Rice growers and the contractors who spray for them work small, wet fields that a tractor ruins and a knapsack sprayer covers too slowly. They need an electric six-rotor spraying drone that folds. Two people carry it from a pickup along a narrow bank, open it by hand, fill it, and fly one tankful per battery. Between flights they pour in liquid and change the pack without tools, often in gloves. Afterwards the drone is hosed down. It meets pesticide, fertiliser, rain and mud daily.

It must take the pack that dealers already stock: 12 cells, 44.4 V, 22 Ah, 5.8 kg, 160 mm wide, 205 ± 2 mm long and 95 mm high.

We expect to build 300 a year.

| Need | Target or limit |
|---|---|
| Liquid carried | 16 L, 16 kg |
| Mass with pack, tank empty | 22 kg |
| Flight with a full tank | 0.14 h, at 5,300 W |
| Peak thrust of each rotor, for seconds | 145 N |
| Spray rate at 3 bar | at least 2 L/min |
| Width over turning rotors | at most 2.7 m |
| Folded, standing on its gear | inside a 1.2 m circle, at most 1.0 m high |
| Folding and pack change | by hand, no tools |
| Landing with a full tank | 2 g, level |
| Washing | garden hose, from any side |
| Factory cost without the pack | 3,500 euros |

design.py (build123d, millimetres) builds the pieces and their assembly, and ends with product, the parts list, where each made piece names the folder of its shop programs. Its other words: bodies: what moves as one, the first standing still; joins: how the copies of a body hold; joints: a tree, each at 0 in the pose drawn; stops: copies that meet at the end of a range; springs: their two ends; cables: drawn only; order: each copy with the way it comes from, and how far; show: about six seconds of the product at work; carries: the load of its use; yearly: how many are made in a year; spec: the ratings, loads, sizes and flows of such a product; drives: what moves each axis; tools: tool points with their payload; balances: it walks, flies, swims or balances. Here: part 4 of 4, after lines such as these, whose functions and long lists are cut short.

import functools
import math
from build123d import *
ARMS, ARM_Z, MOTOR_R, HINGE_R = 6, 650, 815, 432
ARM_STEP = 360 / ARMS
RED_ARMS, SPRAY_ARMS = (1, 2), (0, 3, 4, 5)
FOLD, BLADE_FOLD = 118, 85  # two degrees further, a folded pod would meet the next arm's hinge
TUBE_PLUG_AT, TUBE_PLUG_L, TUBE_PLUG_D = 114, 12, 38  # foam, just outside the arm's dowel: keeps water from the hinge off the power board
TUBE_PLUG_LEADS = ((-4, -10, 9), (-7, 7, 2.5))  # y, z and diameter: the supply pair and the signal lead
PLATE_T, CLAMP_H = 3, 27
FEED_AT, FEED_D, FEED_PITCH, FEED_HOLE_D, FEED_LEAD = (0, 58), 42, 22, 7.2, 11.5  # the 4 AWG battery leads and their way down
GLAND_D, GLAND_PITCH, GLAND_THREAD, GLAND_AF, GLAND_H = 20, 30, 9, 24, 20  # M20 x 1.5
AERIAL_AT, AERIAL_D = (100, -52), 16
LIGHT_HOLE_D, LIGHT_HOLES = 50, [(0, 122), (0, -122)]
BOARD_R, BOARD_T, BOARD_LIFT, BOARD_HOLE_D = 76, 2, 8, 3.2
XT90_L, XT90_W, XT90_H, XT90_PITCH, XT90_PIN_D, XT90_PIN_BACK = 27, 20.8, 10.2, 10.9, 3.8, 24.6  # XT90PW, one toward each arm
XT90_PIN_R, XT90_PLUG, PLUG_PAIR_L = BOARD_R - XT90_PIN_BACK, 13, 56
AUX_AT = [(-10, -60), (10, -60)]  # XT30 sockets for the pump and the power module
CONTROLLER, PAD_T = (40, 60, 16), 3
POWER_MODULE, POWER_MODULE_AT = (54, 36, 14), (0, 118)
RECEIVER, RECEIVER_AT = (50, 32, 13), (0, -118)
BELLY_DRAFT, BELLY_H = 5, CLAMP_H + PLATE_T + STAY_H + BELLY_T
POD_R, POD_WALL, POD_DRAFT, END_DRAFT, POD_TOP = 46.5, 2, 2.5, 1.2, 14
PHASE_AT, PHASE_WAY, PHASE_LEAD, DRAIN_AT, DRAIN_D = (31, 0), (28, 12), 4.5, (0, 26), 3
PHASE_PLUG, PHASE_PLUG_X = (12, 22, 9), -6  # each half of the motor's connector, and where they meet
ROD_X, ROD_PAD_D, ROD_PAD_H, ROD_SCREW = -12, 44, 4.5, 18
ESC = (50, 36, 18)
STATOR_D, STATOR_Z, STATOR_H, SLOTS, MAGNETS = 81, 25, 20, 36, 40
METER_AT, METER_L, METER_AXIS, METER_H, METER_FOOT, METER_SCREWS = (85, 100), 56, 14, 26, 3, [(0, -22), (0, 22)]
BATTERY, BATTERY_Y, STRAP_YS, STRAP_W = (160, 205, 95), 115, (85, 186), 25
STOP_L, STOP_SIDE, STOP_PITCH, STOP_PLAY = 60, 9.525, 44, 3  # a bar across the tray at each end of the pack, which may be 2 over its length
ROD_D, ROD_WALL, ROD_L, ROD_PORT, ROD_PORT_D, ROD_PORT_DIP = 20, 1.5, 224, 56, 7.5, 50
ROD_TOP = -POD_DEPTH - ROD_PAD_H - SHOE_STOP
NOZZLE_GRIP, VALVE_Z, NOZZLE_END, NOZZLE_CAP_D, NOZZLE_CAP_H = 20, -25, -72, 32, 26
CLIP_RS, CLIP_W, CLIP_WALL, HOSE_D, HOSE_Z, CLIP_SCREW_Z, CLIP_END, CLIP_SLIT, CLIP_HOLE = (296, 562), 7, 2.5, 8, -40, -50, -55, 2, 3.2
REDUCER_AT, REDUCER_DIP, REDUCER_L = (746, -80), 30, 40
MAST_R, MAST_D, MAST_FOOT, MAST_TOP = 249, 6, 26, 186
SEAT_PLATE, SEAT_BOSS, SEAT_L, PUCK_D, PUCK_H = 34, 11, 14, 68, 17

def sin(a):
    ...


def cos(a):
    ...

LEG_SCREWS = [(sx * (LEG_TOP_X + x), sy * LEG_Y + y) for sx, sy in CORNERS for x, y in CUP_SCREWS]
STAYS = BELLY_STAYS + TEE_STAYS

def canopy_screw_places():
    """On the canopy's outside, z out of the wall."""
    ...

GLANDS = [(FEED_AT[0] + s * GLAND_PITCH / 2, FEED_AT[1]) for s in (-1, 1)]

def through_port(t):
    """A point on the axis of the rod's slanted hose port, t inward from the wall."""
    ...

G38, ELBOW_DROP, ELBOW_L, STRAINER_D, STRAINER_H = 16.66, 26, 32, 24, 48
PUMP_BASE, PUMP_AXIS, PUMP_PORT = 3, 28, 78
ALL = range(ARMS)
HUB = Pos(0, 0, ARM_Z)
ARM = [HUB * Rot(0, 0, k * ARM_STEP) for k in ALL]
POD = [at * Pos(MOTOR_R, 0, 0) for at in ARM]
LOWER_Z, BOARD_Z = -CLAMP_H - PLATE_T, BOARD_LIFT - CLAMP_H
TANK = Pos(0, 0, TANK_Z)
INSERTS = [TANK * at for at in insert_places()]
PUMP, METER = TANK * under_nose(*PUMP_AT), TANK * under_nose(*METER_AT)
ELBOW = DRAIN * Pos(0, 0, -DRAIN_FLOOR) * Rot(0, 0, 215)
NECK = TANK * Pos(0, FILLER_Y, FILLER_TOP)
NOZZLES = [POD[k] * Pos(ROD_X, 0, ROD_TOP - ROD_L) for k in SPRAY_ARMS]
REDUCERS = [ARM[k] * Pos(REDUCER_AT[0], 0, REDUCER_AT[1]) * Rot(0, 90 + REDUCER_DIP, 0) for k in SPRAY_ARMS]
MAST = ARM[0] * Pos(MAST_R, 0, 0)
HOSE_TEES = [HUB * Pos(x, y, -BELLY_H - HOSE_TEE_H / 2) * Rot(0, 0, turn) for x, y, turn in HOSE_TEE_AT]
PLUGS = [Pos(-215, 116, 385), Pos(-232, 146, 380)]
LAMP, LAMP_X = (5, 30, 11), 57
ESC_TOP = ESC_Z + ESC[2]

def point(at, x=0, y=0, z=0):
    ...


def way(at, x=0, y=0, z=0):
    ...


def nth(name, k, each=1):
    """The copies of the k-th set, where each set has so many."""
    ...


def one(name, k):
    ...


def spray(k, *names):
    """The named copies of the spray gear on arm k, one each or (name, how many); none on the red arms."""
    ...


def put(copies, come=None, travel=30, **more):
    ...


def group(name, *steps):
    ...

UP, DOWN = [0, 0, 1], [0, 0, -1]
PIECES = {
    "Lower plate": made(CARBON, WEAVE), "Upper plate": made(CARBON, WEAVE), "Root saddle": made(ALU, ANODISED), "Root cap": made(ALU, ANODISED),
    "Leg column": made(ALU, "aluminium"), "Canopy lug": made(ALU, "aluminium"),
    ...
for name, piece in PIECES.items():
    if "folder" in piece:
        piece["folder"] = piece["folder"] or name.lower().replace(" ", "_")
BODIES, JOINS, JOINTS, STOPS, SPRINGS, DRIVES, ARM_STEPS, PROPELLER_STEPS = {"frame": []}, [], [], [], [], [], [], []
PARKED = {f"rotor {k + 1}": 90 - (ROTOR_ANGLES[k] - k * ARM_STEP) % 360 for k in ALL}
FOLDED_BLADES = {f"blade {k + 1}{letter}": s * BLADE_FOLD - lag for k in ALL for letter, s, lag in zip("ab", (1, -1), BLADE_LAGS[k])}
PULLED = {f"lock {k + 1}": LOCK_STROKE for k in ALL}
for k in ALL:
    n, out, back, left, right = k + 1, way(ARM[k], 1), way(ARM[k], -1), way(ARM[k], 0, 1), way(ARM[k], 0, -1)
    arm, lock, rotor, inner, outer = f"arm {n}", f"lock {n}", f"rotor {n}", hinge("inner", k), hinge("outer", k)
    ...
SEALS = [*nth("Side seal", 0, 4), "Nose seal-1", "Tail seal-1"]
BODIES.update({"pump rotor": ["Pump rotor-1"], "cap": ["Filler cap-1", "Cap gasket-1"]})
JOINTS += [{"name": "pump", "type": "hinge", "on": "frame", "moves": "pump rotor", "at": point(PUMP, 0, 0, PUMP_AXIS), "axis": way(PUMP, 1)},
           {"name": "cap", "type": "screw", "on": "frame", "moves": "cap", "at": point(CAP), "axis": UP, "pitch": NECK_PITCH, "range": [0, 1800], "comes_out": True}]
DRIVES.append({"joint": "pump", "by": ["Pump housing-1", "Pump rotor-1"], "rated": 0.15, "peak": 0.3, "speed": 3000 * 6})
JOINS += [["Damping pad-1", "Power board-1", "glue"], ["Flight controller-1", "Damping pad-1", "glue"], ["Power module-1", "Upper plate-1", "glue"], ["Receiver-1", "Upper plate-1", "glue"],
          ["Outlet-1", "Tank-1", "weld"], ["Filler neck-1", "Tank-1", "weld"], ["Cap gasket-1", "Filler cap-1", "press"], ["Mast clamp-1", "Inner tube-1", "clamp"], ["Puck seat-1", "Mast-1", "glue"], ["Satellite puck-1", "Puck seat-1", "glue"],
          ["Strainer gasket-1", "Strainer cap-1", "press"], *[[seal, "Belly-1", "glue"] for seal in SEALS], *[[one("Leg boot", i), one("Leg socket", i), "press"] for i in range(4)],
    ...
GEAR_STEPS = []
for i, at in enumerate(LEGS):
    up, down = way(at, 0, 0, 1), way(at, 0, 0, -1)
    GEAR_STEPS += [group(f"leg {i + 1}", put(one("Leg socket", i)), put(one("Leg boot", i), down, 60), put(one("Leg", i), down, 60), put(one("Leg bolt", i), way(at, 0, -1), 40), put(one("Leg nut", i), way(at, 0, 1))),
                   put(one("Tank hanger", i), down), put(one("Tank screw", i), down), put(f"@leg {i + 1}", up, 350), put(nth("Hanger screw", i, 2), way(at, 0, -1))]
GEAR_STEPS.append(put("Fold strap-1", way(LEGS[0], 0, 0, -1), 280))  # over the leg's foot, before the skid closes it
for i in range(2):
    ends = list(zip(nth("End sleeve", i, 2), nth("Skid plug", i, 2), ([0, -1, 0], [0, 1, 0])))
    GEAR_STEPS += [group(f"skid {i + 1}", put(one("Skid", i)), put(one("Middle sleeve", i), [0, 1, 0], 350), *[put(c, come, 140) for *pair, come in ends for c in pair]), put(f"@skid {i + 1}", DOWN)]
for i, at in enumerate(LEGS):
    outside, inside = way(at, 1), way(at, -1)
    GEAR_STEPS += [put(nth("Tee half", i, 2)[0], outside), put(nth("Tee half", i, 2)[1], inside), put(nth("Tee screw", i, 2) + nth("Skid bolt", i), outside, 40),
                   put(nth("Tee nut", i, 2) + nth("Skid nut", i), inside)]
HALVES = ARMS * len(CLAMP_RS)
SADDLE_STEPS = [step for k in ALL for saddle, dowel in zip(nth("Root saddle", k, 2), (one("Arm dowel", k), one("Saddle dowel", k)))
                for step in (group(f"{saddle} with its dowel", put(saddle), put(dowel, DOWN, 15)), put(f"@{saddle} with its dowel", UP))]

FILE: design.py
ORDER = [
    put("Lower plate-1"), put(nth("Board spacer", 0, 4), UP), put(nth("Spacer screw", 0, 4), DOWN), put(nth("Belly stay", 0, len(STAYS)), DOWN), put(nth("Stay screw", 0, len(STAYS)), UP),
    group("board", put("Power board-1"), put(nth("Arm socket", 0, ARMS), UP), put("Damping pad-1", UP), put("Flight controller-1", UP)),
    put("@board", UP), put(nth("Board screw", 0, 4), UP), *SADDLE_STEPS, put(nth("Saddle screw", 0, 2 * HALVES), DOWN),
    *ARM_STEPS, *[put(one("Arm plug", k), way(ARM[k], 1), 8) for k in ALL],
    put(nth("Leg column", 0, 4), UP),
    group("lid", put("Upper plate-1"), put(nth("Root cap", 0, HALVES), DOWN), put(nth("Root cap screw", 0, HALVES), UP), put(nth("Canopy lug", 0, 4), DOWN), put(nth("Lug screw", 0, 8), UP),
          put(["Power module-1", "Receiver-1"], UP)),
    put("@lid", UP, 60), put(nth("Root bolt", 0, 2 * HALVES), UP, 80),
    group("belly", put("Belly-1"), put(SEALS, UP), put(nth("Feed gland", 0, 2), DOWN), put(nth("Gland nut", 0, 2), UP), put(["Lead grommet-1", "Aerial grommet-1"], DOWN, 10)),
    put("@belly", DOWN, 80), put(nth("Belly screw", 0, 4), DOWN), put(nth("Hose tee", 0, 3), DOWN), put(nth("Hose tee screw", 0, 3), DOWN),
    group("tray", put("Battery tray-1"), put(nth("Battery stop", 0, 2), UP), put(nth("Stop screw", 0, 4), DOWN)),
    group("strainer", put("Strainer cap-1"), put("Strainer gasket-1", UP, 60), put(["Elbow-1", "Elbow collet-1"], DOWN)),
    group("tank on its legs", put("Tank-1"), *[put(one("Tank insert", i), way(at, 0, 0, 1), 15) for i, at in enumerate(INSERTS)], put("Filler neck-1", UP), put("Outlet-1", DOWN), put("@strainer", DOWN, 60),
          put(["Pump housing-1", "Pump rotor-1"], DOWN), put(nth("Pump washer", 0, 4), DOWN), put(nth("Pump screw", 0, 4), DOWN),
          put("Flow meter-1", DOWN), put(nth("Meter washer", 0, 2), DOWN), put(nth("Meter screw", 0, 2), DOWN),
          put("@tray", UP), put(nth("Tray washer", 0, 4), UP), put(nth("Tray screw", 0, 4), UP), *GEAR_STEPS),
    put("@tank on its legs", DOWN, 60), put(nth("Socket screw", 0, len(LEG_SCREWS)), UP, 80),
    *[put(spray(k, "Reducer", ("Reducer collet", 2)), way(ARM[k], 0, 1)) for k in SPRAY_ARMS],
    put("Canopy-1", UP, 80), *[put(one("Canopy screw", i), way(at, 0, 0, 1)) for i, at in enumerate(canopy_screw_places())],
    put("Mast-1", UP), put("Mast set screw-1", [0, -1, 0]), put("Puck seat-1", UP), put("Satellite puck-1", UP), *PROPELLER_STEPS,
    group("lid of the tank", put("Filler cap-1"), put("Cap gasket-1", DOWN, 40)), put("@lid of the tank", UP, 40),
    put("Battery-1", path=[[0, 0, STOP_SIDE + 1], [0, 220, 0]]), put(nth("Battery strap", 0, 2), in_place="wound"), put(["Plus plug-1", "Minus plug-1"], [-1, 0, 0])]


def cable(d, finish, *stations):
    """stations: (body, point); each point's direction runs from the one before it to the one after."""
    spots = [Vector(p) for _, p in stations]
    heads = [((b - p).normalized() if b != p else Vector()) + ((p - a).normalized() if a != p else Vector()) for a, p, b in zip([spots[0], *spots], spots, [*spots[1:], spots[-1]])]
    return {"d": d, "finish": finish, "through": [[body, list(p), [round(v, 3) for v in head.normalized()]] for (body, p), head in zip(stations, heads)]}


def on(body, at, *points):
    return [(body, point(at, *p)) for p in points]


def quarter(start, heading, toward, radius):
    """Points along a quarter turn of a lead."""
    return [tuple(Vector(start) + (Vector(heading) * sin(a) + Vector(toward) * (1 - cos(a))) * radius) for a in (0, 30, 60, 90)]


def through_clip(r):
    return [(r + x, 0, HOSE_Z - sag) for x, sag in ((-18, 1.5), (-5, 0), (5, 0), (18, 1.5))]


def through_plug(lead):
    """Points before and behind a lead's hole in the tube's foam plug."""
    y, z, _ = TUBE_PLUG_LEADS[lead]
    return [(TUBE_PLUG_AT - 2, y, z), (TUBE_PLUG_AT + TUBE_PLUG_L + 4, y, z)]


def coil(x, phase):
    """Slack for the fold: a lead winds along inside a tube, a quarter turn at each step."""
    return [(x + i * COIL_STEP, COIL_R * cos(phase + 90 * i), COIL_R * sin(phase + 90 * i)) for i in range(COIL_STEPS + 1)]


# Supply rails
# - Pack, 44.4 V, 22 Ah, 550 A: 4 AWG leads, a single-pole connector in each and two glands to the power board; 120 A in hover with a full tank, 190 A at the drives' rated torque, 380 A for seconds at their peak.
#   Pulling the red connector cuts every drive; the pilot disarms by radio.
# - Each rotor: XT90 socket, 12 AWG pair in a braided sleeve (20 A in hover, 63 A for seconds) to its 80 A speed controller; three 12 AWG phases through a keyed plug to the stator;
#   throttle lead from the flight controller. The sleeve is stiff enough to push the slack back into the tubes as the arm opens.
#   No fuse lies in a motor's path, since it would drop the aircraft: the speed controllers limit their current. The motors have no encoder or brake. Each lamp takes 5 V, 0.2 A from its speed controller.
# - Pump: fused XT30 outlet, 44.4 V, 1.4 A, to its own controller; its throttle wire from the flight controller runs in the same sleeve.
# - 5 V, 3 A: power module on the second fused outlet, to the flight controller, which feeds the receiver, the satellite puck and the flow meter.
# The liquid runs from the sump through strainer, elbow, pump, flow meter, three tees and four reducers to the nozzles' 6 mm push-in inlets; the hoses stand among the cables
WORLD, LEAD, SIGNAL, HOSE = Pos(), "black rubber", "#e8e8e8 plastic", "clear"
SOCKET_Z, PORT_Y, PORT_Z = BOARD_Z + BOARD_T + XT90_H / 2, CONTROLLER[1] / 2 - 3, BOARD_Z + BOARD_T + PAD_T + CONTROLLER[2] / 2
PHASE_Z, DECK = ESC_TOP + PHASE_PLUG[2] / 2, CLAMP_H + PLATE_T + 6
COIL_R, COIL_STEP, COIL_STEPS = 10, 27, 10
FEED_BEND, PACK_LEADS = 40, (150, 20, 465)  # y, pitch and z where the leads leave the pack
INNER_COIL, OUTER_COIL = HINGE_R - COIL_STEP * (COIL_STEPS + 1), HINGE_R + COIL_STEP
CABLES = []
for k in ALL:
    arm, a, side = f"arm {k + 1}", k * ARM_STEP, 1 if k < 3 else -1
    port = 12 * cos(a)
    CABLES += [cable(9, LEAD, *on("frame", ARM[k], (BOARD_R + XT90_PLUG, 0, SOCKET_Z), *through_plug(0), *coil(INNER_COIL, 180)[1:]),
                     *on(arm, ARM[k], *coil(OUTER_COIL, 0)[:-1], (MOTOR_R - 86, -6, 3), (MOTOR_R - 62, -3, -2), (MOTOR_R - 44, 0, -3.5), (MOTOR_R - ESC[0] / 2, 0, ESC_TOP - 2))),
               cable(2.5, SIGNAL, *on("frame", HUB, (port, side * PORT_Y, PORT_Z), (1.2 * port, side * (PORT_Y + 10), PORT_Z + 3), (2.4 * port, side * (PORT_Y + 19), PORT_Z + 8)),
                     *on("frame", ARM[k], (80, 0, 8), *through_plug(1), *coil(INNER_COIL, 90)[1:]),
                     *on(arm, ARM[k], *coil(OUTER_COIL, 270)[:-1], (MOTOR_R - 86, 5, 7), (MOTOR_R - 62, 3, 5), (MOTOR_R - 38, 4, 5), (MOTOR_R - 20, 14, 0), (MOTOR_R - 8, 15, ESC_TOP))),
               *[cable(PHASE_LEAD, LEAD, *on(arm, POD[k], (PHASE_PLUG_X + PHASE_PLUG[0], 1.4 * y, PHASE_Z), (PHASE_AT[0] - 8, 1.2 * y, PHASE_Z + 6), (PHASE_AT[0], y, POD_TOP - 4), (PHASE_AT[0], y, STATOR_Z - 3)))
                 for y in (-PHASE_LEAD, 0, PHASE_LEAD)],
               cable(2, SIGNAL, *on(arm, POD[k], (20, 14, ESC_TOP), (30, 14, -8), (42, 10, -8), (LAMP_X - 3, 8, -9)))]
for plug, s, (gx, gy), colour in zip(PLUGS, (-1, 1), GLANDS, ("#c8202c rubber", LEAD)):
    (x, y, z), half, pad, r, low = point(plug), PLUG_PAIR_L / 2, s * FEED_PITCH / 2, FEED_BEND, ARM_Z - BELLY_H - GLAND_H
    pack = Vector(-BATTERY[0] / 2, PACK_LEADS[0] + s * PACK_LEADS[1] / 2, PACK_LEADS[2])
    over, back = Vector(x - gx, y - gy).normalized(), Vector(pack.X - x, pack.Y - y - 2 * r).normalized()
    CABLES += [cable(FEED_LEAD, colour, *on("frame", HUB, (pad, gy, BOARD_Z), (pad, gy, LOWER_Z), (gx, gy, GLAND_THREAD + 2 - BELLY_H), (gx, gy, 4 - BELLY_H - GLAND_H)),
                     *on("frame", WORLD, *quarter((gx, gy, low), DOWN, over, r), *quarter(Vector(x, y, low - r) - over * r, over, DOWN, r), (x, y, z + half + 10), (x, y, z + half))),
               cable(FEED_LEAD, colour, *on("frame", WORLD, (x, y, z - half), *quarter((x, y, z - half - 4), DOWN, (0, 1, 0), r), *quarter((x, y + r, z - half - 4 - r), (0, 1, 0), UP, r)[1:],
                                         *quarter((x, y + 2 * r, pack.Z - r), UP, back, r), tuple(pack)))]
AUX_TOP, PUMP_WAY = BOARD_Z + BOARD_T + 12, LIGHT_HOLES[0][1]
PUMP_SLEEVE = [*on("frame", HUB, (-4, 85, 8), (-2.5, PUMP_WAY - 4, -25), (-2.5, PUMP_WAY, -60), (-2.5, PUMP_WAY, -73), (-2.5, PUMP_WAY, -78), (8, 140, -104), (65, 178, -122), (122, 208, -185), (130, 222, -280),
                   (128, 208, -360), (122, 160, -390), (110, 90, -390)), *on("frame", PUMP, (105, -3, PUMP_AXIS + 14), (80, 0, PUMP_AXIS + 10), (62, 0, PUMP_AXIS + 10))]
CABLES += [
    cable(5, LEAD, *on("frame", HUB, (*AUX_AT[0], BOARD_Z + BOARD_T), (*AUX_AT[0], AUX_TOP), (-13, -55, 10), (-22, -35, 20), (-24, 30, 18)), *PUMP_SLEEVE),
    cable(1.5, SIGNAL, *on("frame", HUB, (-12, PORT_Y, PORT_Z), (-14, PORT_Y + 9, PORT_Z + 4), (-18, 42, 10), (-15, 60, 15)), *PUMP_SLEEVE),
    cable(3, SIGNAL, *on("frame", HUB, (0, PORT_Y, PORT_Z), (0, 60, 0), (4, 100, -8), (3, PUMP_WAY, -35), (3, PUMP_WAY, -60), (3, PUMP_WAY, -73), (3, PUMP_WAY, -80), (18, 133, -100), (72, 168, -113), (112, 216, -180), (118, 226, -280), (112, 206, -360)),
          *on("frame", METER, (14, -60, METER_H + 18), (2, -16, METER_H + 18), (0, -2, METER_H + 8), (0, 0, METER_H))),
    cable(4, LEAD, *on("frame", HUB, (*AUX_AT[1], BOARD_Z + BOARD_T), (*AUX_AT[1], AUX_TOP), (20, -35, 22), (18, 40, 30), (14, 80, DECK), (14, POWER_MODULE_AT[1] - POWER_MODULE[1] / 2, DECK))),
    cable(3, SIGNAL, *on("frame", HUB, (-12, POWER_MODULE_AT[1] - POWER_MODULE[1] / 2, DECK), (-12, 80, DECK), (-8, 58, 18), (-2, 42, 0), (-2, PORT_Y, PORT_Z - 2))),
    cable(3, SIGNAL, *on("frame", HUB, (0, RECEIVER_AT[1] + RECEIVER[1] / 2, DECK), (0, -80, DECK), (0, -58, 18), (0, -42, 0), (0, -PORT_Y, PORT_Z))),
    cable(3.5, LEAD, *on("frame", MAST, (0, -PUCK_D / 2, MAST_TOP + 11), (0, -PUCK_D / 2 - 13, MAST_TOP - 7), (0, -30, MAST_TOP - 40), (0, -12, 90), (-10, -26, 20), (-22, -30, -40), (-50, -30, -84), (-110, -36, -96)),
          *on("frame", HUB, (AERIAL_AT[0] + 10, AERIAL_AT[1] + 4, -94), (*AERIAL_AT, -78), (*AERIAL_AT, -72), (*AERIAL_AT, -60), (*AERIAL_AT, -26), (80, -48, -2), (44, -52, 2), (22, -48, -2), (12, -37, -5), (11, -PORT_Y, PORT_Z - 2))),
    cable(12, HOSE, *on("frame", ELBOW, *[(ELBOW_L + x, 0, -ELBOW_DROP) for x in (-10, 2, 14)]), *on("frame", WORLD, (-90, -128, 74), (-142, -85, 85), (-170, -5, 115), (-185, 45, 175), (-175, 58, 240)),
          *on("frame", PUMP, (-126, 0, PUMP_AXIS + 8), (-PUMP_PORT - 16, 0, PUMP_AXIS), (-PUMP_PORT, 0, PUMP_AXIS), (-PUMP_PORT + 14, 0, PUMP_AXIS))),
    cable(HOSE_D, HOSE, *on("frame", PUMP, (-25, -29, PUMP_AXIS), (-25, -42, PUMP_AXIS), *quarter((-25, -50, PUMP_AXIS), (0, -1, 0), (1, 0, 0), 28), (34, -62, PUMP_AXIS - 7)),
          *on("frame", METER, *[(x * METER_L / 2, 0, METER_AXIS) for x in (-1.5, -1, 0, 1, 1.5)]), *on("frame", WORLD, (158, 130, 294), (162, 175, 297), (160, 200, 330), (154, 194, 410), (140, 182, 490), (108, 172, 548)),
          *on("frame", HOSE_TEES[0], (58, -5, -2), (34, 0, 0), (22, 0, 0), (8, 0, 0))),
    cable(HOSE_D, HOSE, *on("frame", HOSE_TEES[0], (-8, 0, 0)), *on("frame", HOSE_TEES[1], (-8, 0, 0))),
    cable(HOSE_D, HOSE, *on("frame", HOSE_TEES[0], (0, 8, 0), (0, 40, 0), (0, 100, 0), (-14, 136, 0)), *on("frame", HOSE_TEES[2], (45, 0, 0), (22, 0, 0), (8, 0, 0)))]
for tee, s, (side_arm, rear_arm) in zip(HOSE_TEES[1:], (1, -1), ((0, 5), (3, 4))):
    starts = {side_arm: on("frame", tee, (0, 8, 0), (0, 22, 0), (0, 45, 0)) + on("frame", ARM[side_arm], (195, 0, -82)),
              rear_arm: on("frame", tee, (s * 8, 0, 0), (s * 22, 0, 0), (s * 45, 0, 0), (s * 115, 2, -1)) + on("frame", ARM[rear_arm], (205, 0, -82))}
    for k, start in starts.items():
        arm, reducer_at = f"arm {k + 1}", REDUCERS[SPRAY_ARMS.index(k)]
        CABLES += [cable(HOSE_D, HOSE, *start, *on("frame", ARM[k], (245, 0, -56), *through_clip(CLIP_RS[0]), (390, 10, -60)),
                         *on(arm, ARM[k], (475, 10, -60), *through_clip(CLIP_RS[1]), (660, 0, -48)), *on(arm, reducer_at, (0, 0, -REDUCER_L / 2 - 10), (0, 0, 0))),
                   cable(6, HOSE, *on(arm, reducer_at, (0, 0, 0), (0, 0, REDUCER_L / 2 + 8)),
                         *on(arm, POD[k] * Pos(ROD_X, 0, ROD_TOP), *map(through_port, (-10, 0, 8)), (3, 0, -ROD_PORT - 28), (0, 0, -ROD_PORT - 70), (0, 0, -ROD_L - 8)))]

SPIN = {f"rotor {k + 1}": 1440 * (-1) ** k for k in ALL}
product = {
    "name": "Six-rotor folding crop sprayer, 16 L",
    "yearly": 300,
    "pieces": PIECES,
    "bodies": BODIES,
    "joins": JOINS,
    "joints": JOINTS,
    "stops": STOPS,
    "springs": SPRINGS,
    "drives": DRIVES,
    "tools": [{"on": "Tank-1", "at": point(TANK, 0, -47, -97), "payload_kg": 16}],
    "balances": True,
    "cables": CABLES,
    "order": ORDER,
    "carries": [{"on": ["Tank-1"], "newtons": 160}, {"on": ["Battery tray-1"], "newtons": 57}],  # the liquid and the pack
    "show": [{"move": {**SPIN, "pump": 1440}, "seconds": 3, "steady": True},
             {"move": {name: turn + PARKED[name] for name, turn in SPIN.items()}, "seconds": 0.5},
             {"move": {**FOLDED_BLADES, **PULLED}, "seconds": 1},
             {"move": {f"fold {k + 1}": FOLD for k in ALL}, "seconds": 1.5}],
    "spec": {"grams": 22000, "volts": 44.4, "watts": 5300, "run_hours": 0.14,
             "loads": [{"on": "Blade holder-1", "newtons": 145, "way": UP},  # a rotor's peak thrust, for seconds; 67 N lasts, and in flight the other five rotors balance its moment
                       {"in": "Tank-1", "bar": 0.06}],  # vented: 0.3 m of liquid at 2 g
             "flows": [{"of": "water", "bar": 0.06, "in": point(NECK, 0, 0, 20), "out": point(ELBOW, ELBOW_L - 2, 0, -ELBOW_DROP), "bore": 8},
                       {"of": "water", "bar": 3, "in": point(NOZZLES[0], 0, 0, -3), "out": point(NOZZLES[0], 0, 0, NOZZLE_END - 11), "bore": 4}]},
}
